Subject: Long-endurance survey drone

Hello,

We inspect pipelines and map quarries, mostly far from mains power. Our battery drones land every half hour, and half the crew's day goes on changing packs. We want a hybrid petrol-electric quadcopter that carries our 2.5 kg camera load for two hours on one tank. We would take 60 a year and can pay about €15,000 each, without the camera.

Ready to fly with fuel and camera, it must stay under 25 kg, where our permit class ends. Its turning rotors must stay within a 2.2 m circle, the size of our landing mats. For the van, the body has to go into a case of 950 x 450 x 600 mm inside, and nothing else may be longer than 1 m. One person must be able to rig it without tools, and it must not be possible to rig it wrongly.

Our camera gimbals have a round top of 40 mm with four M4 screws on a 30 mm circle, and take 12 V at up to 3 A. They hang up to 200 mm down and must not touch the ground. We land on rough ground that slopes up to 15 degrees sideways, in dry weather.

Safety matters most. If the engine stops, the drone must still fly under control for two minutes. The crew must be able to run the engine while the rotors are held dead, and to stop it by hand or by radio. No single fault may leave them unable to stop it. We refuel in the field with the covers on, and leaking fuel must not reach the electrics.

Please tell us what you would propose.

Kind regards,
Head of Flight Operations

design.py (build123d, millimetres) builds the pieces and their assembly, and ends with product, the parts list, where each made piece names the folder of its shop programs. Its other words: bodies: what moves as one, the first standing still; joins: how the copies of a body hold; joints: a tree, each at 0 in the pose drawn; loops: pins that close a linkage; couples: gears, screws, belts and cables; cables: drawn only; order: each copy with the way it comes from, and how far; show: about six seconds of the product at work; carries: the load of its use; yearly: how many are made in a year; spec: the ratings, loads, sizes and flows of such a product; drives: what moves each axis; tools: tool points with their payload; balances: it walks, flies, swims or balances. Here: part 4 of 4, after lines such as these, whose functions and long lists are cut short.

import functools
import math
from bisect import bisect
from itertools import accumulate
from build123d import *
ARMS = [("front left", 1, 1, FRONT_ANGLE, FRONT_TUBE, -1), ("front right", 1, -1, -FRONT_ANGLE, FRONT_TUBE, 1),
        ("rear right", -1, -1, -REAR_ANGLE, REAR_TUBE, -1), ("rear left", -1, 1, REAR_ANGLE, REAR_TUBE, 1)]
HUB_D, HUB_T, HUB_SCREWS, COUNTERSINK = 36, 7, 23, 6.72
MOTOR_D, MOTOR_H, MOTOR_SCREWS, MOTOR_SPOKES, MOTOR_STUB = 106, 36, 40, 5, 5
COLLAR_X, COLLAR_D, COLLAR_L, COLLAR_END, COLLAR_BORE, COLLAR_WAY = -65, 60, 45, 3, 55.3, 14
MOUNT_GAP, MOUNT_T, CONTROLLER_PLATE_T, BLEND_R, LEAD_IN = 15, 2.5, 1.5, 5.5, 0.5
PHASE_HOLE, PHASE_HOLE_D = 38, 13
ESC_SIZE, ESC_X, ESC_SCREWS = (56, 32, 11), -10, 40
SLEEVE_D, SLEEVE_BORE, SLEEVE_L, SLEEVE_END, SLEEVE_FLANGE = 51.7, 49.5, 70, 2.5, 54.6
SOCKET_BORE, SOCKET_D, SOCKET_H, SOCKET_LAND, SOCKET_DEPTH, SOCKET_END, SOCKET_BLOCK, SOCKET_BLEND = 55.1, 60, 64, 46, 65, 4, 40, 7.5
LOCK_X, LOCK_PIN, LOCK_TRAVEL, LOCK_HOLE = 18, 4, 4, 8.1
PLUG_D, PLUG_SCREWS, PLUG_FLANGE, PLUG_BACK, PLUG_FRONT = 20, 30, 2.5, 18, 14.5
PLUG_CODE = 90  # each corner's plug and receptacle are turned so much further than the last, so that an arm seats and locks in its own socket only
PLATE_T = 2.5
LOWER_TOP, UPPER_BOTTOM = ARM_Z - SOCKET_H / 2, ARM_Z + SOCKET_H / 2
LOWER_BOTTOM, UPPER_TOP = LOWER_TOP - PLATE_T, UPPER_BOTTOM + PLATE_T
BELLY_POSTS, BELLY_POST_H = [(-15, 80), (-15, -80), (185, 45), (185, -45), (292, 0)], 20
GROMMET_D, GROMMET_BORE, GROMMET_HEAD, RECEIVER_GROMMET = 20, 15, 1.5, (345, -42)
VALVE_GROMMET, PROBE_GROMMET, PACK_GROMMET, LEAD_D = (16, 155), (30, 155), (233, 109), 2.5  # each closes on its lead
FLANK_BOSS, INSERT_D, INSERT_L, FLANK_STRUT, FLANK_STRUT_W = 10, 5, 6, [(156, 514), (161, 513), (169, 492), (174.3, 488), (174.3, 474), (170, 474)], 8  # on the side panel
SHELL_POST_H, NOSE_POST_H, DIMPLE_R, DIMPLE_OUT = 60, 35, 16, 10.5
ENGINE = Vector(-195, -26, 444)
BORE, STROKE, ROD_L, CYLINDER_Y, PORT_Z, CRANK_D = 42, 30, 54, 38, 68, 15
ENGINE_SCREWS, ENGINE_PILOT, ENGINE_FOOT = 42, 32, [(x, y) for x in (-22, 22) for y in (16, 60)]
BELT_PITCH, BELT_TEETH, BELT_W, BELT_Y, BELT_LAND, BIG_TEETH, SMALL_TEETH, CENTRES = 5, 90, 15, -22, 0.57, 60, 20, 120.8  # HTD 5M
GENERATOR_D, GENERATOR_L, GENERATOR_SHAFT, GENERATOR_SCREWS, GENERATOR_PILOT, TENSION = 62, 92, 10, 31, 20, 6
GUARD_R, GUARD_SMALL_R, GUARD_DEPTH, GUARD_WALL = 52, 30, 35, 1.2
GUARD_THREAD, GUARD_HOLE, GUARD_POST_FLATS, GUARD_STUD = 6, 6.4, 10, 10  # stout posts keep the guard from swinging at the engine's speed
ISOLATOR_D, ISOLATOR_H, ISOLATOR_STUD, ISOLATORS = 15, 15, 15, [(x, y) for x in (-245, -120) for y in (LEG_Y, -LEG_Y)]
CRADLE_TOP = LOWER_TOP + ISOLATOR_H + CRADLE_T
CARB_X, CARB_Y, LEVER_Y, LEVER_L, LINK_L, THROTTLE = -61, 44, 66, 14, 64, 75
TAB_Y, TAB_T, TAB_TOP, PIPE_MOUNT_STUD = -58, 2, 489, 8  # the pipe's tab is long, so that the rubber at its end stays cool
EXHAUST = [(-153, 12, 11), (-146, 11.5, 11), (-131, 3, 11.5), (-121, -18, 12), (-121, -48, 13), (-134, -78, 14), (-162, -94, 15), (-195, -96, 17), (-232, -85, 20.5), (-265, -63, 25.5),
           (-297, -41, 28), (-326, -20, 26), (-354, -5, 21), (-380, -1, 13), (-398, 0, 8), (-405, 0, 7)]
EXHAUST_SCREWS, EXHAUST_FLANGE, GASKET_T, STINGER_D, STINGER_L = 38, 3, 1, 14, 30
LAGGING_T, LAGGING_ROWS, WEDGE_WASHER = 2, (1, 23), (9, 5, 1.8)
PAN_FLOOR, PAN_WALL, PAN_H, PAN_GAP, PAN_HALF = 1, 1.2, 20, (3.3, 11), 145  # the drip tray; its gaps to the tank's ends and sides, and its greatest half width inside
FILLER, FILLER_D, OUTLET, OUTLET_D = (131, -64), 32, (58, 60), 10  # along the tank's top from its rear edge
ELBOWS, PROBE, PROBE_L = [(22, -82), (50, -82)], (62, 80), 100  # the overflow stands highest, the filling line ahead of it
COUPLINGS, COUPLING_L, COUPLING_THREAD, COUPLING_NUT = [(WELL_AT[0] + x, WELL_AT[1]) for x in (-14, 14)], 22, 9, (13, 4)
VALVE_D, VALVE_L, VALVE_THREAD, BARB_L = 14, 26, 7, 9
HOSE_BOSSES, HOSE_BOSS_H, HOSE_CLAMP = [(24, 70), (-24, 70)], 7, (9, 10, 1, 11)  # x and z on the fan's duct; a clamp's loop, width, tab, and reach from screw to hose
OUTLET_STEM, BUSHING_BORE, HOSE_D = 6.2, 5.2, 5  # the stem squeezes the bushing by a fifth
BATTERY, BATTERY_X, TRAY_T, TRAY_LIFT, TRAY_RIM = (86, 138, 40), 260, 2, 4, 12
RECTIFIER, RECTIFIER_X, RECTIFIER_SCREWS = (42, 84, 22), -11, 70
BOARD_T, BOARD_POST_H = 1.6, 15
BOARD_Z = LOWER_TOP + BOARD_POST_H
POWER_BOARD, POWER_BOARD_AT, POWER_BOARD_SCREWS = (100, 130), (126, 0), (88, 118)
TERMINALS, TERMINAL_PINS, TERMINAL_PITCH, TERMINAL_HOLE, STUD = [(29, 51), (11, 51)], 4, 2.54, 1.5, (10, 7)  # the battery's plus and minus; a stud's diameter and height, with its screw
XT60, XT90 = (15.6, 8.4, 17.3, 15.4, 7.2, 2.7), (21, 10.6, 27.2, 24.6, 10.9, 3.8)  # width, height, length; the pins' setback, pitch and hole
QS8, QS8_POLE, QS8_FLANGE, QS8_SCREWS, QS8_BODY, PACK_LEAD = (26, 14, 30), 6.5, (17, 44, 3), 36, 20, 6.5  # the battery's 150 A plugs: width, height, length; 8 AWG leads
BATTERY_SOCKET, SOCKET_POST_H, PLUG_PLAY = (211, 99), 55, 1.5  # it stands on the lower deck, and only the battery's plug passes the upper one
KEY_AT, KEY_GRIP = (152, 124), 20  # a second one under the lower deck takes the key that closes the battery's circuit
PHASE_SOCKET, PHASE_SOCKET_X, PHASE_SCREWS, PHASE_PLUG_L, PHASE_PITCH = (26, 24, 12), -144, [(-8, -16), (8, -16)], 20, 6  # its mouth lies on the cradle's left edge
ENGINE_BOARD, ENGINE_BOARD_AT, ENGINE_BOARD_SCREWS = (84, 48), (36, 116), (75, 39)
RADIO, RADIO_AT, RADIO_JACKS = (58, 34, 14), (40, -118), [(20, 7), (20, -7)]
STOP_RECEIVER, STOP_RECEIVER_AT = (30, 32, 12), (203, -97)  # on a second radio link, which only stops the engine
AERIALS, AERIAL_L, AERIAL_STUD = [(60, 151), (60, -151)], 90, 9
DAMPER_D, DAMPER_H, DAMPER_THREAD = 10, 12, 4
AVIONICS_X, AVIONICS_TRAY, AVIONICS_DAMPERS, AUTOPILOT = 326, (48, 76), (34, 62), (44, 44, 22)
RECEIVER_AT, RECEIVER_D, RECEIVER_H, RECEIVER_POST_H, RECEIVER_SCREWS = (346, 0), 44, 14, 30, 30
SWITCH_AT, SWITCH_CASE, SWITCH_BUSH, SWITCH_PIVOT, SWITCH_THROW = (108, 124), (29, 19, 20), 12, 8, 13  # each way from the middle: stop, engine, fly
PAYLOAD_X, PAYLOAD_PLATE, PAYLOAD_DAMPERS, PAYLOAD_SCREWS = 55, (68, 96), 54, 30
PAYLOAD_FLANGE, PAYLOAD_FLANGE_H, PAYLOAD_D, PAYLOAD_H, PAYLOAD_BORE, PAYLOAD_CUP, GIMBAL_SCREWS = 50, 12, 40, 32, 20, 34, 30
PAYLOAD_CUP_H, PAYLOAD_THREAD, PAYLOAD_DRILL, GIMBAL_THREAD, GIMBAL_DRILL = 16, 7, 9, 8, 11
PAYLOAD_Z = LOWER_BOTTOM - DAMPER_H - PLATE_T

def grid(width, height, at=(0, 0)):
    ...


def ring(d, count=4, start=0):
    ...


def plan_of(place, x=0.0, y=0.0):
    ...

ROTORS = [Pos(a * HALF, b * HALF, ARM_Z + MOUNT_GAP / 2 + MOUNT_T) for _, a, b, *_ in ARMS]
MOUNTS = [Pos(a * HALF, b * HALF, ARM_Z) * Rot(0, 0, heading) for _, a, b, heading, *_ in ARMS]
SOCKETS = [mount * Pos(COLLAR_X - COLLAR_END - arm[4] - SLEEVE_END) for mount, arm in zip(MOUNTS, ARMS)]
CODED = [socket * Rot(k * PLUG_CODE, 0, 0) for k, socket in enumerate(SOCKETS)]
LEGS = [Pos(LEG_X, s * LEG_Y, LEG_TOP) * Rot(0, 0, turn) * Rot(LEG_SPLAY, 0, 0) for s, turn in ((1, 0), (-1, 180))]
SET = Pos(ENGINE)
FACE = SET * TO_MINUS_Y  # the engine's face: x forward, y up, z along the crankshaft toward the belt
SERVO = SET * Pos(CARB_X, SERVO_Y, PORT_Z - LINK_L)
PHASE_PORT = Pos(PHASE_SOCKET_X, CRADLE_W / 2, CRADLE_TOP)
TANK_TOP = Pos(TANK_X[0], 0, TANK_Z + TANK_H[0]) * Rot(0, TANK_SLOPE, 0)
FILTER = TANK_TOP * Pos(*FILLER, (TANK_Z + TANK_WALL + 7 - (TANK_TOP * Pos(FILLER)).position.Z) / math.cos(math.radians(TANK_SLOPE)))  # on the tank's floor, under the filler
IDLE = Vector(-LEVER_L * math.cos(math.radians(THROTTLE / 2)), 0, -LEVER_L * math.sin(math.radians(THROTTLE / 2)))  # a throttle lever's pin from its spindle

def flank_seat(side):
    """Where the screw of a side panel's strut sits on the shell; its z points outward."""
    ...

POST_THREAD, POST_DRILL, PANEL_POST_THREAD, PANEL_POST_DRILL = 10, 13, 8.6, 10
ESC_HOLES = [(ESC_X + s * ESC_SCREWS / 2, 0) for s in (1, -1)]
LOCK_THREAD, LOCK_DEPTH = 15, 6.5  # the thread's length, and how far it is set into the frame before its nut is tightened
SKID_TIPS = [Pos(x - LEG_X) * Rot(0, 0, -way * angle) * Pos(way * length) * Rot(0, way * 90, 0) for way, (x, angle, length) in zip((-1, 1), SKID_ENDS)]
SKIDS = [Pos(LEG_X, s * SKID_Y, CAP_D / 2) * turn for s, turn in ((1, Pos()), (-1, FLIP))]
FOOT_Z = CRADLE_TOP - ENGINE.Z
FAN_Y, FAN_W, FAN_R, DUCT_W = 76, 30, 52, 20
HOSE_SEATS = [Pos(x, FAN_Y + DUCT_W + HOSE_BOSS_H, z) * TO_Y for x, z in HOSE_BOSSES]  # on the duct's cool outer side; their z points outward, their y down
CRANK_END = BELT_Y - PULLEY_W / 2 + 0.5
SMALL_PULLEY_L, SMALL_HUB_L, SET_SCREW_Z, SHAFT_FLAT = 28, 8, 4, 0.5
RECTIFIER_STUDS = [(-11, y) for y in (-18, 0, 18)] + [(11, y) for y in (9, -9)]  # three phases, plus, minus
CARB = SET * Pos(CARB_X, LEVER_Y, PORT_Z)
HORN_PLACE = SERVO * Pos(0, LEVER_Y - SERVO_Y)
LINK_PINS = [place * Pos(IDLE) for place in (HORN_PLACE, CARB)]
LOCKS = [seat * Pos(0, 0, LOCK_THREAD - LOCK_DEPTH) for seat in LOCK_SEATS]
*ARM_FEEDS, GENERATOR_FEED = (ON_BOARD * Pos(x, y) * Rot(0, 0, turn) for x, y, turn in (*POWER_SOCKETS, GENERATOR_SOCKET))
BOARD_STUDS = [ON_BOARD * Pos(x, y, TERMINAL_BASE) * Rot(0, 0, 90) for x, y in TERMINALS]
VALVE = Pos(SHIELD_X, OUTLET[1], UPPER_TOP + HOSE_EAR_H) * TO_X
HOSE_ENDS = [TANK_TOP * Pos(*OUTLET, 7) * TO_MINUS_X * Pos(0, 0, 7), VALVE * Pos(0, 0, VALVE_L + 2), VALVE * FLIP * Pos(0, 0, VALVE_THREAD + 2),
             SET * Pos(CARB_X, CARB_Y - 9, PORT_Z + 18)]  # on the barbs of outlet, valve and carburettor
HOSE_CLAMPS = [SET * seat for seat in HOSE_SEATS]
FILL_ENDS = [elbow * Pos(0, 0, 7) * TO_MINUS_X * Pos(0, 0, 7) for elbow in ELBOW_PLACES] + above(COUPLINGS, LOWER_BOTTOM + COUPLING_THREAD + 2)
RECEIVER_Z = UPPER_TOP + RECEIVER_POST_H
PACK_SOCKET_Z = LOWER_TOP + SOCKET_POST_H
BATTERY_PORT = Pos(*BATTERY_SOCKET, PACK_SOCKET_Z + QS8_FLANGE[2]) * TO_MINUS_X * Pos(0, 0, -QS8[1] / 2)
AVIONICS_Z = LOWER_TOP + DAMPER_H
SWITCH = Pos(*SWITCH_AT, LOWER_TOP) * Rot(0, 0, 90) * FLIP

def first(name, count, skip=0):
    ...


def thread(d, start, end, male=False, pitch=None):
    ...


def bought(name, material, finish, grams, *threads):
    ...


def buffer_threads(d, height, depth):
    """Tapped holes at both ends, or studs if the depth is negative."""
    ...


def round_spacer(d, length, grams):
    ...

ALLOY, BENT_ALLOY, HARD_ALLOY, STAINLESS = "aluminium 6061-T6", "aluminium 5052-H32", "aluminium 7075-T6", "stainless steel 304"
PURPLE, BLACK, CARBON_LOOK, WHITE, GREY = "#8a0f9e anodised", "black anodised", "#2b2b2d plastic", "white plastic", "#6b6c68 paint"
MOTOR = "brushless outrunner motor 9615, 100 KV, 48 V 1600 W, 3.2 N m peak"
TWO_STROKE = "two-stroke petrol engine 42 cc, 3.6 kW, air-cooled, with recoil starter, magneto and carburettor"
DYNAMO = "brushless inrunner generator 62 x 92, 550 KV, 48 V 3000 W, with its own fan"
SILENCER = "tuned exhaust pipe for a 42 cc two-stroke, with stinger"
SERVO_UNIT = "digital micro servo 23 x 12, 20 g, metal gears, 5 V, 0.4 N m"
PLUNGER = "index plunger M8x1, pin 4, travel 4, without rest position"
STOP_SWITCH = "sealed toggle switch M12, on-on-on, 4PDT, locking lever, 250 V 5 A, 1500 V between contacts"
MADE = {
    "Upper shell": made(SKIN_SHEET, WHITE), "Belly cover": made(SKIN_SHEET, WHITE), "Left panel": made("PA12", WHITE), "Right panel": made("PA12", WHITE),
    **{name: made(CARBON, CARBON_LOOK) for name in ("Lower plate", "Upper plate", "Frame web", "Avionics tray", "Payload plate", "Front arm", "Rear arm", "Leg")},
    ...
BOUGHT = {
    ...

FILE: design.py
    "Exhaust screw": bought("cap screw M5 x 16 with captive wedge-lock washer", "stainless steel 316", "stainless steel", 4.6, thread(5, (0, 0, 0), (0, 0, WEDGE_WASHER[2] - 16), True)),
    "Shell screw": bought("low-head shoulder screw M4 x 5, shoulder 5 x 2.5, head 10", "stainless steel 303", "stainless steel", 2, thread(4, (0, 0, 0), (0, 0, -5), True)),
    "Flank screw": bought("low-head shoulder screw M4 x 5, shoulder 5 x 2.5, head 13", "aluminium 7075", PURPLE, 1, thread(4, (0, 0, 0), (0, 0, -5), True)),
    "Shell washer": bought("silicone washer 5 x 10 x 1.5", "silicone", "white rubber", 0.1),
    "Panel insert": bought("knurled brass insert M4 x 6, for plastics", "brass", "brass", 0.4, thread(4, (0, 0, 0), (0, 0, INSERT_L))),
    "Lock bush": bought("hardened drill bush DIN 179 A, 4.3 x 8 x 8", "hardened steel", "steel", 2.2),
    "Collar rivet": {**bought("blind rivet 4 x 8, dome, aluminium, grip 3 to 5", "aluminium", BLACK, 0.7), "set": True},
    "Bearer spacer": bought("aluminium spacer washer 4.3 x 12 x 4", "aluminium 6061", "aluminium", 1.1),
    "Crank washer": bought("hardened shaft-end washer M6, 6.5 x 25 x 4", "steel C45", "blackened steel", 14.4),
    "Crank key": bought("parallel key DIN 6885 B 5 x 5 x 12", "steel C45", "steel", 2.3),
    "Mount spacer": round_spacer(3, MOUNT_GAP, 0.9), "Board post": round_spacer(3, BOARD_POST_H, 0.9), "Belly post": round_spacer(3, BELLY_POST_H, 1.2), "Nose post": round_spacer(4, NOSE_POST_H, 3),
    "Guard post": bought("aluminium hexagon stand-off M6 x 35 + 10, male and female", "aluminium 6061", "aluminium", 8.2,
                         thread(GUARD_THREAD, (0, 0, 0), (0, 0, -GUARD_STUD), True), thread(GUARD_THREAD, (0, 0, GUARD_DEPTH), (0, 0, GUARD_DEPTH - 10))),
    "Receiver post": bought("aluminium hexagon stand-off M3 x 30 + 6, male and female", "aluminium 6061", "aluminium", 2, thread(3, (0, 0, 0), (0, 0, -6), True), thread(3, (0, 0, RECEIVER_POST_H), (0, 0, RECEIVER_POST_H - 10))),
    "Isolator": bought("rubber buffer mount 15 x 15 M4, two studs 15 mm", "rubber CR", "black rubber", 9, *buffer_threads(4, ISOLATOR_H, -ISOLATOR_STUD)),
    "Pipe mount": bought("silicone exhaust buffer mount 15 x 15 M4, two studs 8 mm, 55 Shore A, 200 C", "silicone", "red rubber", 8, *buffer_threads(4, ISOLATOR_H, -PIPE_MOUNT_STUD)),
    "Damper": bought("rubber buffer mount 10 x 12 M3, two tapped holes", "rubber NR", "black rubber", 2.5, *buffer_threads(3, DAMPER_H, DAMPER_THREAD)),
    "Damping ball": bought("hollow silicone damping ball 13 x 12 for flight controllers, 30 Shore A, 0.4 N/mm, for 6 mm holes", "silicone", "blue rubber", 0.7),
    "Socket post": bought("aluminium round spacer M3 x 55, tapped at both ends", "aluminium 6061", "aluminium", 3.8, *buffer_threads(3, SOCKET_POST_H, POST_THREAD)),
    "Grommet": bought("push-in rubber grommet for a 20 mm hole, 20 x 15, 2.5 mm panel", "rubber EPDM", "black rubber", 1.2),
    "Deck grommet": bought("push-in rubber grommet for an 8 mm hole, 8 x 2.5, 2.5 mm panel", "rubber NBR", "black rubber", 0.4),
    "Skid cap": bought("rubber ferrule 28 x 28 for 16 mm tube", "rubber NBR", "black rubber", 14),
    "Skid foot": bought("rubber buffer sleeve 28 x 20 for 16 mm tube", "rubber NBR", "black rubber", 10),
    "Clamp screw": bought("knurled thumb screw M5 x 16, with collar, head 20 x 11.5", "stainless steel 303", "stainless steel", 16, thread(5, (0, 0, 0), (0, 0, -16), True)),
    "Lock body": bought(PLUNGER, "zinc steel", "zinc steel", 6, thread(8, (0, 0, -1), (0, 0, -LOCK_THREAD), True, 1)),
    "Lock pin": bought(PLUNGER, "hardened steel, with a PA6 knob", "black", 6),
    "Arm plug": bought("keyed blind-mate plug with flange, front-mounted, 2 x 60 A and 2 signal contacts", "PA6-GF30", "black plastic", 14),
    "Arm receptacle": bought("keyed blind-mate panel receptacle, 2 x 60 A and 2 signal contacts that float by 0.6 mm", "PA6-GF30", "black plastic", 13),
    "Speed controller": bought("sensorless brushless speed controller 12S 48 V 60 A, potted", "aluminium", BLACK, 62, *(thread(3, (x - ESC_X, 0, 0), (x - ESC_X, 0, 7)) for x, _ in ESC_HOLES)),
    "Motor base": bought(MOTOR, "aluminium 7075", BLACK, 66, *(thread(4, (x, y, 0), (x, y, 7)) for x, y in ring(MOTOR_SCREWS, 4, 45))),
    "Motor stator": bought(MOTOR, "copper on silicon steel", "#33261f paint", 190),
    "Motor bearing": bought(MOTOR, "bearing steel", "steel", 6),
    "Motor bell": bought(MOTOR, "aluminium and steel", "#262626 anodised", 125, *(thread(3, (x, y, MOTOR_H), (x, y, MOTOR_H - 7)) for x, y in ring(HUB_SCREWS, 4, 45))),
    "Motor shaft": bought(MOTOR, "stainless steel", "chrome", 22),
    "Clockwise propeller": bought("carbon propeller 28 x 9.2 in, clockwise, with a solid hub and bonded metal seats", "carbon-epoxy, the blades on a foam core", GREY, 92),
    "Anticlockwise propeller": bought("carbon propeller 28 x 9.2 in, anticlockwise, with a solid hub and bonded metal seats", "carbon-epoxy, the blades on a foam core", GREY, 92),
    "Engine block": bought(TWO_STROKE, "aluminium A380", "aluminium", 950, *(thread(5, (x, y, FOOT_Z), (x, y, FOOT_Z + 12)) for x, y in ENGINE_FOOT),
                           *(thread(5, (x, 0, z), (x, 11, z)) for x, z in grid(ENGINE_SCREWS, ENGINE_SCREWS)),
                           *(thread(5, (38, CYLINDER_Y, PORT_Z + s * EXHAUST_SCREWS / 2), (26, CYLINDER_Y, PORT_Z + s * EXHAUST_SCREWS / 2)) for s in (1, -1))),
    "Engine fan cover": bought(TWO_STROKE, "aluminium A380", "black paint", 312, *(thread(4, seat.position, (seat * Pos(0, 0, -HOSE_BOSS_H - 2)).position) for seat in HOSE_SEATS)),
    "Engine starter handle": bought(TWO_STROKE, "PA6", "black plastic", 12),
    "Engine carburettor": bought(TWO_STROKE, "aluminium A380", "aluminium", 120),
    "Engine air filter": bought(TWO_STROKE, "aluminium", BLACK, 55),
    "Engine spark plug": bought(TWO_STROKE, "steel and ceramic", "red plastic", 40),
    "Engine coil": bought(TWO_STROKE, "copper on silicon steel", "black plastic", 55),
    "Engine crankshaft": bought(TWO_STROKE, "case-hardened steel", "steel", 685, thread(6, (0, CRANK_END, 0), (0, CRANK_END + 16, 0))),
    "Engine rod": bought(TWO_STROKE, "case-hardened steel", "steel", 35),
    "Engine piston": bought(TWO_STROKE, "aluminium", "aluminium", 60),
    "Engine throttle": bought(TWO_STROKE, "brass", "brass", 6, thread(2, IDLE, IDLE + Vector(0, 3, 0))),
    "Heat mat": bought("self-adhesive heat mat, aluminium foil on glass felt, 1.5 mm, cut to size", "glass felt", "aluminium", 14),
    "Pipe lagging": bought("basalt lagging tape 25 x 2, 800 C, with stainless ties", "basalt fabric", "#4a4640 fabric", 40),
    "Exhaust gasket": bought("exhaust gasket for a 42 cc two-stroke, graphite on a steel core, 1 mm", "steel and graphite", "dark grey paint", 2),
    "Exhaust pipe": bought(SILENCER, "stainless steel 304", "#55565a stainless steel", 330),
    "Exhaust stinger": bought(SILENCER, "stainless steel 304", "chrome", 10),
    "Generator case": bought(DYNAMO, "aluminium, copper and silicon steel", BLACK, 845, *(thread(4, (x, y, 0), (x, y, -10)) for x, y in grid(GENERATOR_SCREWS, GENERATOR_SCREWS))),
    "Generator rotor": bought(DYNAMO, "steel and magnets", "steel", 380),
    "Engine pulley": bought("timing pulley HTD 5M, 60 teeth, 15 mm belt, webbed, bore 15 H7 with keyway, balanced G2.5", "aluminium 6061", "grey anodised", 118),
    "Generator pulley": bought("timing pulley HTD 5M, 20 teeth, 15 mm belt, bore 10, balanced G2.5 with its set screws", "aluminium 6061", "aluminium", 41,
                               thread(4, (5, 0, SET_SCREW_Z), (11.5, 0, SET_SCREW_Z)), thread(4, (0, 5, SET_SCREW_Z), (0, 11.5, SET_SCREW_Z))),
    "Belt": {**bought("timing belt round-tooth 5 mm, 15 wide, endless, 450 long, 90 teeth, HNBR on glass cord, 130 C, 60 m/s", "rubber", "black rubber", 23), "flexible": True},
    "Servo case": bought(SERVO_UNIT, "PA6-GF30", "black plastic", 18),
    "Servo horn": bought(SERVO_UNIT, "aluminium", "red anodised", 2, thread(2, IDLE, IDLE + Vector(0, 3, 0))),
    "Filler neck": bought("spin-weld filler neck M36 x 3", "HDPE", "#e4e2d6 plastic", 8, thread(36, (0, 0, 3), (0, 0, 11), True, 3)),
    "Filler cap": bought("fuel cap M36 x 3 with NBR seal, one-way vent and relief valve", "HDPE", "black plastic", 9, thread(36, (0, 0, 3), (0, 0, 11), False, 3)),
    "Outlet bushing": bought("tank bushing for a 10 mm hole, 3 mm wall", "rubber NBR", "black rubber", 0.7),
    **{name: bought("push-in tank elbow with two barbs for 3 mm hose", "acetal (POM)", "white plastic", 2) for name in ("Fuel outlet", "Tank elbow")},
    "Level probe": bought("push-in capacitive fuel level probe 100 mm, 5 V 10 mA", "aluminium and acetal", "black plastic", 14),
    "Fuel coupling": bought("self-sealing bulkhead fuel coupling M8x1, barb for 3 mm hose", "brass", "nickel", 16, thread(8, (0, 0, 0), (0, 0, COUPLING_THREAD), True, 1)),
    "Hose clip": bought("spring band clip for 5 mm hose", "spring steel", "zinc steel", 0.4),
    "Fuel valve": bought("solenoid fuel valve 5 V 1 W, normally closed, bulkhead M8x1, FKM seat, barbs for 3 mm hose", "brass", "nickel", 24, thread(8, (0, 0, 0), (0, 0, -VALVE_THREAD), True, 1)),
    "Hose clamp": bought("rubber-lined P-clamp DIN 3016 for 5 mm hose, M4", STAINLESS, "stainless steel", 2.5),
    "Fuel filter": bought("weighted felt fuel filter for 3 mm hose", "brass", "brass", 14),
    **{name: bought("polyester cam-buckle strap 20 x 600", "fabric", "black fabric", 16) for name in ("Tank strap", "Front tank strap")},
    "Battery strap": bought("hook-and-loop strap 20 x 400, with buckle", "fabric", "red fabric", 8),
    "Battery": bought("lithium polymer battery 12S 44.4 V 3500 mAh 60C with protection board, thermistor and slow 150 A fuse", "lithium polymer", "#20448c plastic", 1120),
    "Rectifier": bought("three-phase synchronous (MOSFET) bridge rectifier module 100 A 100 V", "copper and epoxy", "black plastic", 165),
    "Feed socket": bought("XT60PW board connector 60 A", "PA6", "yellow plastic", 4), "Feed plug": bought("XT60 keyed plug 60 A", "PA6", "yellow plastic", 4),
    "Main socket": bought("XT90PW board connector 90 A", "PA6", "yellow plastic", 9), "Main plug": bought("XT90 keyed plug 90 A", "PA6", "yellow plastic", 9),
    "Battery socket": bought("QS8 panel connector 150 A", "PA6", "black plastic", 22), "Battery plug": bought("QS8 keyed plug 150 A", "PA6", "black plastic", 19),
    "Battery key": bought("QS8-S anti-spark loop key 150 A", "PA6", "red plastic", 28),
    "Battery terminal": bought("16-pin board power terminal with M5 screw, 180 A", "brass", "tin", 6),
    "Terminal boot": bought("insulating boot for an M5 terminal", "rubber NBR", "red rubber", 0.6),
    "Phase socket": bought("three-pole panel socket 60 A", "PA6", "yellow plastic", 12, *(thread(3, (x, y, 0), (x, y, 8)) for x, y in PHASE_SCREWS)),
    "Phase plug": bought("three-pole keyed angle plug 60 A, with latch", "PA6", "yellow plastic", 11),
    "Autopilot": bought("flight controller 5 V 2.5 W with inertial sensors and barometer", "aluminium", "orange anodised", 70),
    "Satellite receiver": bought("satellite receiver and compass module 5 V 0.5 W", "ABS", "black plastic", 34, *(thread(3, (x, y, 0), (x, y, 8)) for x, y in ring(RECEIVER_SCREWS, 3, 60))),
    "Radio": bought("control and telemetry radio module 5 V 4 W with two aerial jacks", "aluminium", "aluminium", 50),
    "Stop receiver": bought("868 MHz remote-control receiver 5 V 0.5 W with relay contact and built-in aerial, and its hand transmitter", "ABS", "red plastic", 20),
    "Aerial": bought("bulkhead whip aerial 2.4 GHz, 90 mm", "TPE and brass", "black plastic", 9, thread(6, (0, 0, 0), (0, 0, AERIAL_STUD), True, 0.75)),
    "Payload connector": bought("circular panel connector, 8 contacts, 12 V 3 A", "brass", "nickel", 12),
    "Switch case": bought(STOP_SWITCH, "brass and bakelite", "black plastic", 25, thread(SWITCH_BUSH, (0, 0, 0.5), (0, 0, 12), True, 1)),
    "Switch lever": bought(STOP_SWITCH, "brass", "red plastic", 6),
}

ARM_NAMES = [arm[0] for arm in ARMS]
TUBES = ["Front arm-1", "Front arm-2", "Rear arm-1", "Rear arm-2"]
PROPELLERS = ["Clockwise propeller-1", "Anticlockwise propeller-1", "Clockwise propeller-2", "Anticlockwise propeller-2"]
ENGINE_CASTINGS = [f"Engine {part}-1" for part in ("block", "fan cover", "starter handle", "carburettor", "air filter", "spark plug", "coil")]
ENGINE_MOVERS = [f"Engine {part}-1" for part in ("crankshaft", "rod", "piston", "throttle")]
TRAY_HALVES = ["Left drip tray-1", "Right drip tray-1"]
X, Y, Z = Vector(1, 0, 0), Vector(0, 1, 0), Vector(0, 0, 1)


def of_arm(k, **counts):
    """Arm k's copies of the pieces named, with how many an arm has."""
    return [copy for name, count in counts.items() for copy in first(name.replace("_", " "), count, k * count)]


def way_of(place, x=0.0, y=0.0, z=0.0):
    return (place * Pos(x, y, z)).position - place.position


def put(names, way=None, travel=30, **more):
    return {"put": [names] if isinstance(names, str) else names, **({"from": [round(v, 6) for v in way], "travel": travel} if way is not None else {}), **more}


def group(name, *steps):
    return {"group": name, "steps": list(steps)}


def hinge(name, on, at, axis, **more):
    return {"name": name, "type": "hinge", "on": on, "moves": name, "at": list(at), "axis": list(axis), **more}


def slide(name, on, at, axis, travel, **more):
    return {**hinge(name, on, at, axis), "type": "slide", "range": travel, **more}


def socket_steps(k):
    out = way_of(SOCKETS[k], 1)
    return [group(f"socket {k + 1}", put(of_arm(k, Arm_socket=1)), put(of_arm(k, Arm_receptacle=1), -out), put(of_arm(k, Receptacle_screw=2), -out)), put(f"@socket {k + 1}", Z, 70)]


def arm_steps(k):
    out, name, fasteners = way_of(SOCKETS[k], 1), ARM_NAMES[k], of_arm(k, Mount_screw=8)
    return [group(f"{name} arm",
                  put(of_arm(k, Arm_sleeve=1)),
                  put(TUBES[k], out, 80), put(of_arm(k, Lock_bush=1), -Z, 12), put(of_arm(k, Motor_collar=1), out, 50), put(of_arm(k, Collar_rivet=1), -Z, 15),
                  put(of_arm(k, Arm_plug=1), -out, 30), put(of_arm(k, Plug_screw=2), -out),
                  group(f"{name} motor", put(of_arm(k, Motor_plate=1)), put(of_arm(k, Motor_base=1, Motor_stator=1, Motor_bearing=2, Motor_bell=1, Motor_shaft=1), Z), put(of_arm(k, Motor_screw=4), -Z)),
                  put(f"@{name} motor", Z, 40), put(of_arm(k, Mount_spacer=2), -Z), put(fasteners[:4], Z),
                  group(f"{name} controller", put(of_arm(k, Controller_plate=1)), put(of_arm(k, Speed_controller=1), Z), put(of_arm(k, Controller_screw=2), -Z)),
                  put(f"@{name} controller", -Z, 45), put(fasteners[4:], -Z)),
            put(f"@{name} arm", out, 90), put(of_arm(k, Lock_nut=1), -Z), put(of_arm(k, Lock_body=1, Lock_pin=1), -Z), put(of_arm(k, Clamp_screw=1), way_of(SOCKETS[k], 0, 1), 20)]


def leg_steps(k):
    down, ahead = way_of(LEGS[k], 0, 0, -1), way_of(LEGS[k], 1)
    return [group(f"leg {k + 1}", put(of_arm(k, Leg_bracket=1)), put(of_arm(k, Leg=1), down, 60), put(of_arm(k, Leg_bolt=1), ahead, 50), put(of_arm(k, Leg_nut=1), -ahead),
                  put(of_arm(k, Skid_tee=1), down, 40), put(of_arm(k, Tee_bolt=1), ahead, 45), put(of_arm(k, Tee_nut=1), -ahead)),
            put(of_arm(k, Engine_bearer=1), -Z), put(f"@leg {k + 1}", -Z), put(of_arm(k, Bracket_screw=4), Z)]


def skid_steps(k):
    outward = way_of(SKIDS[k], 0, 1)
    return [group(f"skid {k + 1}", put(of_arm(k, Skid=1)), *(put(foot, along=f"Skid-{k + 1}") for foot in of_arm(k, Skid_foot=2)),
                  *(put(cap, way_of(SKIDS[k] * tip, z=1)) for cap, tip in zip(of_arm(k, Skid_cap=2), SKID_TIPS))),
            put(f"@skid {k + 1}", -Z), put(of_arm(k, Skid_bolt=2), outward, 40), put(of_arm(k, Skid_nut=2), -outward, 15)]


TANK_UP = way_of(TANK_TOP, 0, 0, 1)
ORDER = [
    put("Lower plate-1"),
    *(step for k in range(4) for step in socket_steps(k)),
    put(first("Socket screw", 12), -Z),
    put(first("Frame spacer", 6) + first("Panel post", 4), Z), put(first("Post screw", 8), -Z), put(first("Frame web", 2), Z),
    put("Leg yoke-1", -Z), put(first("Yoke screw", 6), -Z), put(first("Bearer spacer", 4), -Z),
    put("Grommet-1", Z, 10),
    *leg_steps(0), *leg_steps(1),
    put("Heat sink-1", -Z), put(first("Sink screw", 4), Z), put("Rectifier-1", Z), put(first("Rectifier screw", 2), Z),
    put(first("Belly post", 5), -Z), put(first("Belly screw", 5), Z),
    put(first("Board post", 8) + first("Socket post", 2), Z), put(first("Board screw", 8) + first("Socket post screw", 2), -Z), put(first("Damping ball", 4), Z, 10),
    put(first("Damper", 4), -Z), put(first("Damper screw", 4), Z),
    group("payload mount", put("Payload mount-1"), put("Payload connector-1", Z, 40), put("Payload plate-1", Z), put(first("Payload screw", 4), Z)),
    put("@payload mount", -Z), put(first("Damper screw", 4, 4), -Z),
    put("Catch nut-1", Y, 12), put("Catch nut-2", -Y, 12), put(first("Catch screw", 2), -Z), put(first("Yoke nut", 2), Z),
    put("Battery socket-1", Z), put(first("Socket post screw", 2, 2), Z),
    put("Battery socket-2", -Z), put(first("Battery socket screw", 2), -Z), put(first("Battery socket nut", 2), Z),
    put(["Switch case-1", "Switch lever-1"], Z, 45), put("Switch nut-1", -Z, 45),
    put(first("Aerial", 2), -Z), put(first("Aerial nut", 2), Z),
    group("power board", put("Power board-1"), put(first("Feed socket", 4) + ["Main socket-1"] + first("Battery terminal", 2), Z)),
    put("@power board", Z), put("Engine board-1", Z), put(first("Board screw", 8, 8), Z),
    *(put(f"Feed plug-{k + 1}", way_of(feed, 1), 9) for k, feed in enumerate(ARM_FEEDS)), put("Main plug-1", way_of(GENERATOR_FEED, 1), 21), put(first("Terminal boot", 7), Z, 10),
    put("Avionics tray-1", Z, 10), put("Autopilot-1", Z), put("Radio-1", Z), put("Stop receiver-1", Z),
    group("generator set",
          put("Cradle-1"), put(first("Isolator", 4), -Z), put(first("Isolator nut", 4), Z),
          put("Phase socket-1", Z), put(first("Phase socket screw", 2), -Z),
          group("servo", put("Servo bracket-1"), put(["Servo case-1", "Servo horn-1"], Y), put(first("Servo screw", 2), Y)),
          put("@servo", Z), put(first("Servo bracket screw", 2), Z), put(first("Servo bracket nut", 2), -Z),
          group("engine", put(ENGINE_CASTINGS + ENGINE_MOVERS), put("Engine plate-1", -Y, 40), put(first("Engine face screw", 4), -Y), put(first("Hose clamp", 2), Y), put(first("Hose clamp screw", 2), Y)),
          put("@engine", Z, 100), put(first("Engine foot screw", 4) + first("Plate foot screw", 2), -Z),
          put("Throttle link-1", Y, 10), put(first("Link screw", 2), Y, 12), put(first("Link nut", 2), -Y, 4),
          put(["Generator case-1", "Generator rotor-1"], Y, 50), put(first("Generator screw", 4), -Y),
          put("Crank key-1", Z, 10), put("Engine pulley-1", -Y), put("Crank washer-1", -Y), put("Crank screw-1", -Y),
          put("Generator pulley-1", -Y, 35), put("Pulley set screw-1", X, 12), put("Pulley set screw-2", -Z, 12), put("Belt-1", in_place="wound"),  # slipped on with the generator slack in its slots
          put(first("Guard post", 2), -Y, 45), group("belt guard", put("Guard cover-1"), put("Guard band-1", Y)), put("@belt guard", -Y, 45), put(first("Guard screw", 2), -Y),
          group("exhaust", put(["Exhaust pipe-1", "Exhaust stinger-1"]), put("Pipe lagging-1", in_place="wound"), put("Pipe mount-1", Y, 12), put("Stay nut-3", -Y, 10)),
          put("Exhaust gasket-1", X, 10), put("@exhaust", Z, 110), put(first("Exhaust screw", 2), X, 16),
          put("Exhaust stay-1", Y, 10), put("Stay nut-2", Y, 10), put("Stay screw-1", -Z), put("Stay nut-1", Z, 10)),
    group("upper deck", put("Upper plate-1"), put(["Grommet-2", *first("Deck grommet", 3)], Z, 10), put(first("Shell post", 2) + first("Nose post", 2), Z), put(first("Shell post screw", 4), -Z),
          put("Heat shield-1", Z), put(first("Shield screw", 2), Z), put(first("Shield nut", 2), -Z),
          group("receiver", put("Satellite receiver-1"), put(first("Receiver post", 3), -Z)), put("@receiver", Z), put(first("Receiver screw", 3), -Z)),
    put("@upper deck", Z, 70), put(first("Socket screw", 16, 12) + first("Post screw", 6, 8), Z),  # it comes off the same way, and no lead is cut or unsoldered
    put("@generator set", Z, 200), put(first("Isolator nut", 4, 4), -Z), put("Phase plug-1", Y, 12),  # it lifts out the same way, for a change of belt
    *skid_steps(0), *skid_steps(1),
    put("Battery tray-1", Z), put(first("Tray screw", 4), Z),
    group("drip tray", put("Drain well-1"), put(first("Coupling nut", 2), Z, 70), put(first("Fuel coupling", 2), -Z), put(TRAY_HALVES[1], Z), put(TRAY_HALVES[0], Y),
          put(first("Tank pad", 4), Z)),
    put("@drip tray", Z, 100), put(first("Drip tray screw", 4), Z), *(put(first("Drip tray nut", 4)[n::2], path=[[0, 0, -10], [0, 40 * s, 0]]) for n, s in enumerate((1, -1))),
    group("tank", put("Fuel tank-1"), put("Filler neck-1", TANK_UP), put(first("Outlet bushing", 4), TANK_UP), put(["Fuel outlet-1", *first("Tank elbow", 2)], TANK_UP), put("Level probe-1", TANK_UP, 110),
          put("Fuel filter-1", TANK_UP, 130), put("Filler cap-1", TANK_UP)),
    put("@tank", Z, 130), put(["Tank strap-1", "Front tank strap-1"], in_place="tied"), put("Fuel valve-1", path=[[VALVE_THREAD + BARB_L + 1, 0, 0], [0, 0, 30]]), put("Valve nut-1", -X, 20),
    *(put(f"Hose clip-{n}", way_of(end, z=1), 8) for n, end in enumerate(HOSE_ENDS + FILL_ENDS, 1)),
    put("Battery-1", Z, 50), put("Battery strap-1", in_place="tied"), put("Battery plug-1", Z, 9),
    *(step for k in range(4) for step in arm_steps(k)),
    put("Belly cover-1", -Z, 110), put(first("Belly screw", 5, 5), -Z),
    *(step for n, (name, s) in enumerate((("Left", 1), ("Right", -1)), 1) for step in (
        group(f"{name} panel", put(f"{name} panel-1"), put(f"Panel insert-{n}", way_of(flank_seat(s), z=1), 10)), put(f"@{name} panel", Y * s), put(first("Panel screw", 3, 3 * n - 3), Y * s))),
    group("shell", put("Upper shell-1"), put("Heat mat-1", -Z, 20)), put("@shell", Z, 160), put(first("Shell washer", 4), Z), put(first("Shell screw", 4), Z),
    *(put(name, way_of(flank_seat(s), z=1)) for n, s in enumerate((1, -1), 1) for name in (f"Shell washer-{n + 4}", f"Flank screw-{n}")),
    put(PROPELLERS, Z), put(first("Propeller screw", 16), Z),
    put("Battery key-1", -Z, 12),  # until now the craft is dead
]


def cable(d, colour, *stations, body="frame", at=Pos()):
    """stations: place and direction, in the coordinates of at."""
    return {"d": d, "finish": f"{colour} rubber", "through": [[body, list((at * Pos(p)).position), list(way_of(at, *way).normalized())] for p, way in stations]}


def station(place, point, way):
    return (place * Pos(point)).position, way_of(place, *way)


POLES = ((1, "red"), (-1, "black"))
WAVE, WAVE_H = 60, 17
HEADER_Z = BOARD_Z + BOARD_T + 2.2
SIGNAL_HEADERS = [(50, 38, 0), (50, -38, 0), (-50, -22, 180), (-50, 22, 180)]  # on the power board: x, y, heading; one an arm
AUTOPILOT_HEADER, ENGINE_HEADER, SAFE_HEADER, RADIO_HEADER, PAYLOAD_HEADER = (50, 0, 0), (-24, 65, 90), (-10, 65, 90), (-4, -65, -90), (-26, -65, -90)
STOP_HEADER = (20, -65, -90)
SUPPLY_HEADER, SWITCH_HEADER, VALVE_HEADER, PROBE_HEADER, PACK_HEADER = (42, 3, 0), (30, 24, 90), (-20, 24, 90), (-6, 24, 90), (14, 24, 90)  # on the engine board
SERVO_HEADER, HEAD_HEADER = (-18, -24, -90), (-7, -24, -90)
IGNITION_HEADER, IGNITION_HEADER_H = (14, -16), 17  # stands upright, 3 mm from all other copper


def header(board, x, y, turn):
    """Where a lead leaves a board's header."""
    return (board[0] + x, board[1] + y, HEADER_Z), (math.cos(math.radians(turn)), math.sin(math.radians(turn)), 0)


def arriving(end):
    return end[0], -Vector(end[1])

def arm_cables(k):
    coded, mount, body = CODED[k], MOUNTS[k], f"{ARM_NAMES[k]} arm"
    inlet_x, outlet_x, z = ESC_X - ESC_SIZE[0] / 2, ESC_X + ESC_SIZE[0] / 2, (ESC_SIZE[2] - MOUNT_GAP) / 2
    twist = (k * PLUG_CODE + 180) % 360 - 180
    slack = lambda *at: [station(SOCKETS[k] * Pos(SLEEVE_L + WAVE * n, 0, WAVE_H * (-1) ** n) * Rot(twist * (1 - n / 3), 0, 0), (0, *at), X) for n in range(4)]  # lets the plug be drawn out for a change
    inside = lambda a, b, c: (station(coded, (PLUG_FRONT, *a), X), *slack(*a), station(mount, (COLLAR_X - 20, *b), X), station(mount, (COLLAR_X + 1, *b), X), station(mount, (inlet_x, *c), X))
    return [*(cable(4, colour, station(ARM_FEEDS[k], (XT60[2] - 5, 3.6 * s, XT60[1] / 2), X), station(coded, (-PLUG_BACK, 4 * s, -2), X)) for s, colour in POLES),
            cable(2, "white", header(POWER_BOARD_AT, *SIGNAL_HEADERS[k]), station(coded, (-PLUG_BACK - 22, 0, 7), X), station(coded, (-PLUG_BACK, 0, 5), X)),
            *(cable(4, colour, *inside((4 * s, -2), (2.4 * s, -1.5), (5 * s, z)), body=body) for s, colour in POLES),
            cable(2, "white", *inside((0, 5), (0, 3), (0, z + 3)), body=body),
            *(cable(2.5, "black", ((outlet_x, y, z), X), ((PHASE_HOLE - 0.5, y, MOUNT_GAP / 2 + 4), Z), ((PHASE_HOLE - 0.5, y, MOUNT_GAP / 2 + MOUNT_T + 10), Z), body=body, at=mount) for y in (-3, 0, 3))]


def plug_pole(place, s, plug=XT90, pole=XT90[4] / 2):
    """Where a lead enters a plug; s is 1 for plus on an XT90, and for minus on the battery's plug."""
    return station(place, (plug[2] - 5, -pole * s, plug[1] / 2), -X)


def deck_way(at, way=-Z):
    """Through a grommet of the upper deck."""
    return [((*at, z), way) for z in (UPPER_TOP + 4, UPPER_BOTTOM - 4)[::round(-way.Z)]]


def drip_loop(at, inside):
    """Down the tank's side into the drip tray, and up again over its rim to a grommet."""
    x, y, rim = at[0], PAN_HALF - inside, UPPER_TOP + PAN_H
    return [((x - 34, y, rim + 30), -Z), ((x - 34, y, rim + 3), -Z), ((x - 23.5, y, rim - 7.5), X), ((x - 13, y, rim + 3), Z), ((x - 6.5, (y + at[1]) / 2, rim + 11.5), (13, at[1] - y, 0)), ((*at, rim + 3), -Z), *deck_way(at)]


STUD_Z, PACK_TOP, KEY_POLE_Z = LOWER_BOTTOM + RECTIFIER[2] + STUD[1] / 2, UPPER_TOP + TRAY_LIFT + TRAY_T + BATTERY[2], LOWER_BOTTOM + QS8_BODY - 4
BOARD_POLES = [station(stud, (STUD[0] / 2, 0, STUD[1] / 2), -X) for stud in BOARD_STUDS]
SWITCH_Z, SWITCH_BACK, SWITCH_SIDE = LOWER_TOP + 15, SWITCH_AT[0] - SWITCH_CASE[1] / 2, SWITCH_AT[1] - SWITCH_CASE[0] / 2
HOSE_GRIPS = [station(clamp, (x, -HOSE_CLAMP[3], (HOSE_CLAMP[0] + HOSE_CLAMP[2]) / 2), -X) for clamp in HOSE_CLAMPS for x in (HOSE_CLAMP[1] / 2, -HOSE_CLAMP[1] / 2)]
# Rails
#   The engine gives 3.35 kW at 10000 rpm (3.6 at its peak) and turns the generator at 30000 rpm. After belt, generator and rectifier (0.96 x 0.91 x 0.99) the bus has 2.9 kW (3.1).
#   48 V bus, 49 to 57 A in hover, 140 A at full throttle (152 A on a pack sagged to 42 V): generator (65 A at most, three 10 AWG leads) > phase plug > rectifier > XT90 > power board.
#   The rest, or all of it if the engine stops, comes from the 12S battery (210 A, slow 150 A fuse) > 150 A plug > 150 A anti-spark key under the belly, which is the main switch
#   > 180 A terminals and four shunts on the power board (8 AWG).
#   48 V to the rotors: straight from the board's bus planes, by one XT60 an arm. Nothing between the bus and the arms can open or trip.
#   5 V A, 3 A, from the power board: autopilot and satellite receiver. 5 V B, 3 A: the autopilot's second input, radio, stop receiver, engine board, servo and fuel valve. 12 V, 3 A: payload connector.
# Loads and sensors
#   Each rotor motor (35 A peak): its 60 A speed controller by three phase leads; that by 12 AWG leads and a signal pair through arm, blind-mate plug and XT60 to the power board.
#   Autopilot: a slack 16-core silicone lead to the power board with its supplies, the four throttle signals, the stop switch's "Fly" signal and the serial lines to radio, payload and engine board; a 6-core lead to the satellite receiver.
#   Engine board: throttle servo, fuel valve, ignition coil (speed pulses and a 250 V relay, on a latched plug of their own), thermistors of head and battery, fuel level probe, bus voltage and the battery's current.
#   It opens the throttle until the bus has 48 V or the battery takes 7 A (none above 45 C), and never holds the engine between 6000 and 6500 rpm. By radio, or above 51.5 V, it drops the relay, which grounds the ignition, and shuts the valve.
#   Stop switch, under the belly between the front and rear left rotors. Stop: one pole grounds the magneto by a two-core 600 V lead of its own, a second takes the supply from relay
#   and fuel valve, and a third shorts all four throttle signals, which cuts the rotors whatever the autopilot does. Engine: only the third stays so, and the engine is started with the rotors dead. Fly: all free, and the fourth pole closes.
#   On the ground the autopilot holds the rotors until that pole has closed; in the air it ignores it.
#   Each of kill lead, relay and valve stops the engine alone; a broken lead to the third pole leaves the rotors running in the air. The key takes the battery off the bus.
#   Stop receiver: the supply of relay and fuel valve runs from the power board through its contact, and only then to engine board and switch. The contact opens on command or without power, and stays shut if the link is lost.
#   Radio: a coaxial lead to each aerial. The engine's fan is its flywheel. The rotors have no brakes or encoders.
#   Leads are tied to plates and spacers every 100 mm, and end in ring terminals or keyed plugs; ties, terminals and signal plugs are not drawn
CABLES = [
    *(lead for k in range(4) for lead in arm_cables(k)),
    *(cable(4.5, "black", ((ENGINE.X + CENTRES - 22, 8 + 8 * s, ENGINE.Z - 22), (-1, 0, -1)), station(PHASE_PORT, (PHASE_PITCH * s, -PHASE_SOCKET[1], PHASE_SOCKET[2] / 2), Y)) for s in (-1, 0, 1)),
    *(cable(4.5, "black", station(PHASE_PORT, (PHASE_SOCKET[0] / 2, PHASE_PLUG_L / 2 + PHASE_PITCH * s, PHASE_SOCKET[2] / 2), X), ((-92 + 3 * s, 58 + 5 * s, STUD_Z), (0.6, -1, 0)),
            ((RECTIFIER_X + x - 25, y, STUD_Z), X), ((RECTIFIER_X + x - 5, y, STUD_Z), X)) for s, (x, y) in zip((-1, 0, 1), RECTIFIER_STUDS)),
    *(cable(5, colour, ((RECTIFIER_X + x + 5, y, STUD_Z), X), plug_pole(GENERATOR_FEED, s)) for (s, colour), (x, y) in zip(POLES, RECTIFIER_STUDS[3:])),
    *(cable(PACK_LEAD, colour, ((228, 34 - 8 * s, PACK_TOP), Z), ((219.5, 67 - s, 515 + 8 * s), (-0.3, 1, 0)), ((BATTERY_SOCKET[0], BATTERY_SOCKET[1] + s * QS8_POLE, PACK_TOP), -Z), plug_pole(BATTERY_PORT, -s, QS8, QS8_POLE)) for s, colour in POLES),
    cable(PACK_LEAD, "red", ((BATTERY_SOCKET[0], BATTERY_SOCKET[1] + QS8_POLE, PACK_SOCKET_Z - QS8_BODY), -Z), ((188, 114, KEY_POLE_Z - 1), (-1, 0.5, 0)), ((KEY_AT[0] + QS8[0] / 2, KEY_AT[1], KEY_POLE_Z), (-1, 0.2, 0))),
    cable(PACK_LEAD, "red", ((KEY_AT[0] - QS8_POLE, KEY_AT[1] - QS8[1] / 2, KEY_POLE_Z), -Y), BOARD_POLES[0]),
    cable(PACK_LEAD, "black", ((BATTERY_SOCKET[0] - QS8[1] / 2, BATTERY_SOCKET[1] - QS8_POLE, PACK_SOCKET_Z - QS8_BODY + 4), -X), ((164, 101, 404), (-1, 0, -0.2)), ((137, 74, 393), (0, -1, -0.15)), BOARD_POLES[1]),
    cable(2.5, "blue", ((SWITCH_AT[0] + 5, SWITCH_SIDE, SWITCH_Z), -Y), arriving(header(POWER_BOARD_AT, *SAFE_HEADER))),  # shorts the throttle signals, and reports "Fly"
    cable(2, "red", header(POWER_BOARD_AT, *STOP_HEADER), ((STOP_RECEIVER_AT[0] - STOP_RECEIVER[0] / 2, STOP_RECEIVER_AT[1], LOWER_TOP + 7), X)),
    cable(4, "grey", header(POWER_BOARD_AT, *AUTOPILOT_HEADER), ((240, 0, 384), X), ((274, 0, 402), X), ((AVIONICS_X - AUTOPILOT[0] / 2 + 1, 0, AVIONICS_Z + PLATE_T + 6), X)),
    cable(3, "grey", header(POWER_BOARD_AT, *ENGINE_HEADER), ((92, 104, HEADER_Z), (-0.1, 1, 0)), arriving(header(ENGINE_BOARD_AT, *SUPPLY_HEADER))),
    cable(3, "grey", header(POWER_BOARD_AT, *RADIO_HEADER), ((104, -98, 381), (-1, -1, -0.2)), ((RADIO_AT[0] + RADIO[0] / 2, RADIO_AT[1], 377), -X)),
    *(cable(2, "black", ((RADIO_AT[0] + x, RADIO_AT[1] + y, LOWER_TOP + RADIO[2] + 6), Z), *(((RADIO_AT[0] + x, span, 405), Y * math.copysign(1, y)) for span in spans), ((*at, LOWER_BOTTOM + AERIAL_STUD), -Z))
      for (x, y), at, spans in zip(RADIO_JACKS, AERIALS, ((-98, 130), (-138,)))),
    cable(3, "yellow", header(POWER_BOARD_AT, *PAYLOAD_HEADER), ((78, -88, 385), -X), ((PAYLOAD_X, -62, 384), Y), ((PAYLOAD_X, -14, 382), Y), ((PAYLOAD_X, 0, LOWER_TOP - 1), -Z), ((PAYLOAD_X, 0, PAYLOAD_Z - PAYLOAD_CUP_H + 2), -Z)),
    cable(2.5, "grey", ((RECEIVER_AT[0], -RECEIVER_D / 2, RECEIVER_Z + 5), -Y), ((RECEIVER_GROMMET[0], RECEIVER_GROMMET[1] + 3, UPPER_BOTTOM), -Z), ((338, -40, 410), (-0.4, 0, -1)), ((AVIONICS_X + 6, -AUTOPILOT[1] / 2, 396), Y)),
    cable(2.5, "orange", header(ENGINE_BOARD_AT, *SERVO_HEADER), ((-6, 54, 378), -X), ((-130, 38, 377), -X), ((-272, 32, 377), -X), ((-294, 26, 398), Z), ((-286, 6, 424), (0.5, -0.5, 1)), ((-270, -4, 438), X),
          station(SERVO, (0, -16, -5), Y)),
    cable(2.5, "blue", header(ENGINE_BOARD_AT, *SWITCH_HEADER), ((76, 149, HEADER_Z), X), ((87, 139, 387), (0.2, -1, 0)), ((SWITCH_BACK, SWITCH_AT[1] + 5, SWITCH_Z), X)),
    cable(LEAD_D, "grey", station(TANK_TOP, (PROBE[0], PROBE[1] + 9, GROMMET_HEAD + 3.5), Y), ((12, 130, 544), (-0.8, 0.8, -0.7)), ((-2, 143, 512), -Z), *drip_loop(PROBE_GROMMET, 4), ((30, 156, 402), -Z),
          arriving(header(ENGINE_BOARD_AT, *PROBE_HEADER))),
    *(cable(LEAD_D / 2, colour, station(VALVE, (0, VALVE_D / 2, VALVE_L / 2), Y), ((-19, 126, 546), (0, 0.7, -0.7)), *drip_loop(VALVE_GROMMET, 1.4), ((16, 156, 402), -Z),
            arriving(header(ENGINE_BOARD_AT, *VALVE_HEADER)), at=Pos(s * LEAD_D / 4)) for s, colour in POLES),  # the valve's twin lead
    cable(LEAD_D, "white", ((PACK_GROMMET[0], BATTERY[1] / 2, PACK_TOP - 10), Y), *deck_way(PACK_GROMMET), ((222, 123, 418), (-1, 0.5, 0)), ((130, 138, 418), -X), ((92, 140, 410), (-1, 0.2, -0.3)), ((62, 155, 398), (-1, 0.1, -0.5)),
          arriving(header(ENGINE_BOARD_AT, *PACK_HEADER))),  # the battery's thermistor
    cable(3, "black", ((*plan_of(Pos(ENGINE_BOARD_AT), *IGNITION_HEADER), BOARD_Z + BOARD_T + IGNITION_HEADER_H), Z), ((45, 89, 415), (-0.3, -1, 0)), ((38, 75, 405), (-0.6, -0.8, -1)), ((10, 47, 383), -X), ((-70, 52, 404), (-1, 0.1, 0.1)),
          ((-114, 61, 436), Z), ((-116, 61, 484), Z), station(SET, (55, FAN_Y + 11, 62), -X)),  # magneto to relay
    cable(3, "red", ((SWITCH_AT[0] - 5, SWITCH_SIDE, SWITCH_Z), -Y), ((84, 86, 380), (-1, -0.3, 0)), ((52, 75, 384), (-1, -0.7, 0.1)), ((10, 52, 383), (-1, -0.1, 0)), ((-70, 56, 402), (-1, 0.1, 0.1)),
          ((-114, 65, 436), Z), ((-116, 65, 484), Z), station(SET, (55, FAN_Y + 15, 62), -X)),  # the kill lead, magneto to stop switch; both have locking spades at the coil
    cable(1.5, "white", header(ENGINE_BOARD_AT, *HEAD_HEADER), ((24, 60, 389), (-0.3, -1, -0.1)), ((4, 42, 387), -X), ((-70, 46, 402), (-1, 0.05, 0.1)), ((-114, 55, 436), Z), ((-118, 50, 510), Z), ((-136, 42, 542), (-1, -0.3, 0.3)),
          station(SET, (37, CYLINDER_Y + 22, 99), -X)),  # the head's thermistor
    cable(5, "black", station(SET, (45, FAN_Y + 11, 80), Z), station(SET, (45, FAN_Y + 11, 98), Z), station(SET, (21, FAN_Y + 9, 120), -X), station(SET, (0, CYLINDER_Y + 20, 121), -Y)),  # ignition lead
    cable(HOSE_D, "yellow", station(HOSE_ENDS[0], (0, 0, 0), Z), station(HOSE_ENDS[1], (0, 0, 0), -Z)),  # outlet to valve, over the drip tray
    cable(HOSE_D, "grey", station(HOSE_ENDS[2], (0, 0, 0), Z), station(HOSE_ENDS[2], (0, 0, 8), Z), *HOSE_GRIPS, ((-254, 60, 543), (-0.25, -1, 0.6)), ((-256, 30, 560), -Y),
          station(HOSE_ENDS[3], (0, 0, 5), -Z), station(HOSE_ENDS[3], (0, 0, 0), -Z)),  # fuel hose, 3 mm bore, FKM in a glass braid; it is free for 130 mm, where the engine moves on its isolators
    cable(HOSE_D, "yellow", station(TANK_TOP, (*OUTLET, -12), -Z), station(FILTER, (0, 60, 6), -Y), station(FILTER, (0, 12, 0), -Y)),  # pick-up hose in the tank
    *(cable(HOSE_D, "yellow", station(end, (0, 0, 0), Z), station(end, (0, 0, 9), Z), ((at[0], -143, 528), (0, -0.4, -1)), ((*at, UPPER_TOP + PAN_H), -Z), station(foot, (0, 0, 0), -Z))
      for end, foot, at in zip(FILL_ENDS, FILL_ENDS[2:], COUPLINGS)),  # overflow and filling line, down the drip tray's well: the tank is filled from a pump can, in a closed loop
]

ROTOR_JOINTS = [f"{name} rotor" for name in ARM_NAMES]
GENERATOR_AT = (FACE * Pos(CENTRES)).position
product = {
    "name": "Hybrid petrol-electric quadcopter",
    "yearly": 60,
    "pieces": {**{name: {"folder": name.lower().replace(" ", "_"), **entry} for name, entry in MADE.items()}, **BOUGHT},
    "bodies": {
        "frame": ["Lower plate-1"],
        **{f"{name} arm": [TUBES[k], *of_arm(k, Arm_sleeve=1, Arm_plug=1, Plug_screw=2, Lock_bush=1, Motor_collar=1, Collar_rivet=1, Motor_plate=1, Controller_plate=1, Mount_spacer=2, Mount_screw=8,
                                             Speed_controller=1, Controller_screw=2, Motor_base=1, Motor_stator=1, Motor_bearing=2, Motor_screw=4)] for k, name in enumerate(ARM_NAMES)},
        **{f"{name} rotor": [PROPELLERS[k], *of_arm(k, Motor_bell=1, Motor_shaft=1, Propeller_screw=4)] for k, name in enumerate(ARM_NAMES)},
        **{f"{name} lock": of_arm(k, Lock_pin=1) for k, name in enumerate(ARM_NAMES)},
        "crankshaft": ["Engine crankshaft-1", "Crank key-1", "Engine pulley-1", "Crank washer-1", "Crank screw-1"],
        "connecting rod": ["Engine rod-1"], "piston": ["Engine piston-1"],
        "generator": ["Generator rotor-1", "Generator pulley-1", *first("Pulley set screw", 2)],
        "throttle servo": ["Servo horn-1", "Link screw-1", "Link nut-1"], "throttle link": ["Throttle link-1"], "throttle": ["Engine throttle-1", "Link screw-2", "Link nut-2"],
        "stop switch": ["Switch lever-1"],
    },
    "joins": [
        *([a, b, "glue"] for k in range(4) for a, b in ((f"Arm sleeve-{k + 1}", TUBES[k]), (f"Lock bush-{k + 1}", f"Arm sleeve-{k + 1}"), (f"Motor collar-{k + 1}", TUBES[k]))),
        *([f"Skid tee-{n}", f"Leg-{n}", "glue"] for n in (1, 2)),
        *([f"Skid {kind}-{n}", f"Skid-{(n + 1) // 2}", "press"] for kind in ("cap", "foot") for n in range(1, 5)),
        *([web, "Lower plate-1", "glue"] for web in first("Frame web", 2)),  # the upper deck's screws clamp them too
        *([spacer, "Lower plate-1", "glue"] for spacer in first("Bearer spacer", 4)),  # they stay in place when the generator set is lifted out
        ["Grommet-1", "Lower plate-1", "snap"], *([name, "Upper plate-1", "snap"] for name in ("Grommet-2", *first("Deck grommet", 3))),
        *([ball, plate, "snap"] for ball in first("Damping ball", 4) for plate in ("Lower plate-1", "Avionics tray-1")),
        *([name, "Power board-1", "solder"] for name in (*first("Feed socket", 4), "Main socket-1", *first("Battery terminal", 2))),
        *([boot, stud, "press"] for boot, stud in zip(first("Terminal boot", 7), ["Rectifier-1"] * 5 + first("Battery terminal", 2))),
        *([f"{kind} plug-{n}", f"{kind} socket-{n}", "press"] for kind, count in (("Feed", 4), ("Main", 1), ("Battery", 1), ("Phase", 1)) for n in range(1, count + 1)),  # held by their sprung contacts, and pulled by hand
        ["Battery key-1", "Battery socket-2", "press"],
        ["Autopilot-1", "Avionics tray-1", "glue"], ["Radio-1", "Lower plate-1", "glue"], ["Stop receiver-1", "Lower plate-1", "glue"],  # double-sided foam tape
        ["Payload connector-1", "Payload mount-1", "glue"], ["Heat mat-1", "Upper shell-1", "glue"],  # the connector is potted in its seat
        ["Panel insert-1", "Left panel-1", "press"], ["Panel insert-2", "Right panel-1", "press"],
        ["Guard band-1", "Guard cover-1", "weld"], ["Exhaust stinger-1", "Exhaust pipe-1", "weld"], ["Filler neck-1", "Fuel tank-1", "weld"], ["Pipe lagging-1", "Exhaust pipe-1", "tie"],
        *([bushing, "Fuel tank-1", "snap"] for bushing in first("Outlet bushing", 4)),
        *([name, bushing, "press"] for name, bushing in zip(("Fuel outlet-1", *first("Tank elbow", 2), "Level probe-1"), first("Outlet bushing", 4))),
        [*TRAY_HALVES, "glue"], ["Drain well-1", TRAY_HALVES[1], "glue"], *([pad, half, "glue"] for pad, half in zip(first("Tank pad", 4), 2 * TRAY_HALVES)),
        *([band, other, "tie"] for band in ("Tank strap-1", "Front tank strap-1") for other in ("Fuel tank-1", *TRAY_HALVES)),
        *(["Battery strap-1", other, "tie"] for other in ("Battery-1", "Battery tray-1")),
    ],
    "joints": [
        *(slide(f"{name} lock", "frame", LOCKS[k].position, -Z, [0, LOCK_TRAVEL], holds_by=of_arm(k, Lock_body=1, Lock_pin=1)) for k, name in enumerate(ARM_NAMES)),
        *(slide(f"{name} arm", "frame", SOCKETS[k].position, way_of(SOCKETS[k], 1), [0, SOCKET_DEPTH + 12], comes_out=True, after={f"{name} lock": LOCK_TRAVEL}, holds_by=of_arm(k, Lock_pin=1, Lock_bush=1))
          for k, name in enumerate(ARM_NAMES)),
        *(hinge(f"{name} rotor", f"{name} arm", ROTORS[k].position, Z * ARMS[k][5]) for k, name in enumerate(ARM_NAMES)),
        hinge("crankshaft", "frame", ENGINE, Y),  # the way that the starter's cord turns it
        hinge("connecting rod", "crankshaft", ENGINE + Vector(0, CYLINDER_Y, STROKE / 2), Y),
        slide("piston", "frame", ENGINE + Vector(0, CYLINDER_Y, STROKE / 2 + ROD_L), Z, [-STROKE, 0]),
        hinge("generator", "frame", GENERATOR_AT, Y),
        hinge("throttle servo", "frame", HORN_PLACE.position, Y, range=[0, THROTTLE]),
        hinge("throttle link", "throttle servo", LINK_PINS[0].position, Y),
        hinge("throttle", "frame", CARB.position, Y),
        hinge("stop switch", "frame", (SWITCH * Pos(0, 0, SWITCH_PIVOT)).position, way_of(SWITCH, 0, 1), range=[-SWITCH_THROW, SWITCH_THROW], holds_by=["Switch case-1", "Switch lever-1"]),
    ],
    "loops": [{"between": ["connecting rod", "piston"], "at": list(ENGINE + Vector(0, CYLINDER_Y, STROKE / 2 + ROD_L)), "axis": list(Y)},
              {"between": ["throttle link", "throttle"], "at": list(LINK_PINS[1].position), "axis": list(Y)}],
    "couples": [{"follows": "generator", "drive": "crankshaft", "between": ["Generator pulley-1", "Engine pulley-1"], "belt": "Belt-1"}],
    "drives": [
        *({"joint": joint, "by": of_arm(k, Motor_stator=1, Motor_bell=1), "rated": 1.9, "peak": 3.2, "speed": 3900 * 6} for k, joint in enumerate(ROTOR_JOINTS)),
        {"joint": "crankshaft", "by": ["Engine block-1", "Engine crankshaft-1"], "rated": 3.2, "peak": 3.45, "speed": 10000 * 6},
        {"joint": "throttle servo", "by": ["Servo case-1", "Servo horn-1"], "rated": 0.13, "peak": 0.4, "speed": 600},
    ],
    "tools": [{"on": "Payload mount-1", "at": [PAYLOAD_X, 0, PAYLOAD_Z - PAYLOAD_H], "payload_kg": 2.5}],
    "balances": True,
    "carries": [{"on": ["Payload mount-1"], "newtons": 25}, {"on": ["Fuel tank-1"], "newtons": 39}],
    "cables": CABLES,
    "order": ORDER,
    "show": [
        {"move": {"crankshaft": 720, "stop switch": SWITCH_THROW}, "seconds": 1},
        {"move": {"crankshaft": 1800, "throttle servo": 30, **dict.fromkeys(ROTOR_JOINTS, 360)}, "seconds": 1.5, "steady": True},
        {"move": {"crankshaft": 4320, "throttle servo": THROTTLE, **dict.fromkeys(ROTOR_JOINTS, 1800)}, "seconds": 2.5, "steady": True},
        {"move": {"crankshaft": 5400, "throttle servo": 0, **dict.fromkeys(ROTOR_JOINTS, 2160)}, "seconds": 1.5, "steady": True},
        {"move": {"stop switch": -SWITCH_THROW}, "seconds": 0.3},
    ],
    "spec": {"grams": 13500, "size": [1594, None, 589], "volts": 48, "watts": 3000,
             "flows": [{"of": "petrol", "bar": 0.1, "in": list((TANK_TOP * Pos(*FILLER, 5)).position), "out": list((TANK_TOP * Pos(OUTLET[0] - 12, OUTLET[1], 7)).position), "bore": 2},
                       {"of": "exhaust gas", "bar": 0.3, "in": [ENGINE.X + 30, ENGINE.Y + CYLINDER_Y, ENGINE.Z + PORT_Z], "out": [EXHAUST[-1][0] - STINGER_L + 3, 0, ENGINE.Z + PORT_Z], "bore": 10}],
             "loads": [*({"on": f"Motor plate-{k + 1}", "newtons": 95, "way": [0, 0, 1], "at": list(ROTORS[k].position)} for k in range(4)),
                       {"on": "Cradle-1", "newtons": 145, "way": [0, 0, -1], "at": [-171, 0, CRADLE_TOP]}]},  # the generator set in a landing at 3 g
}
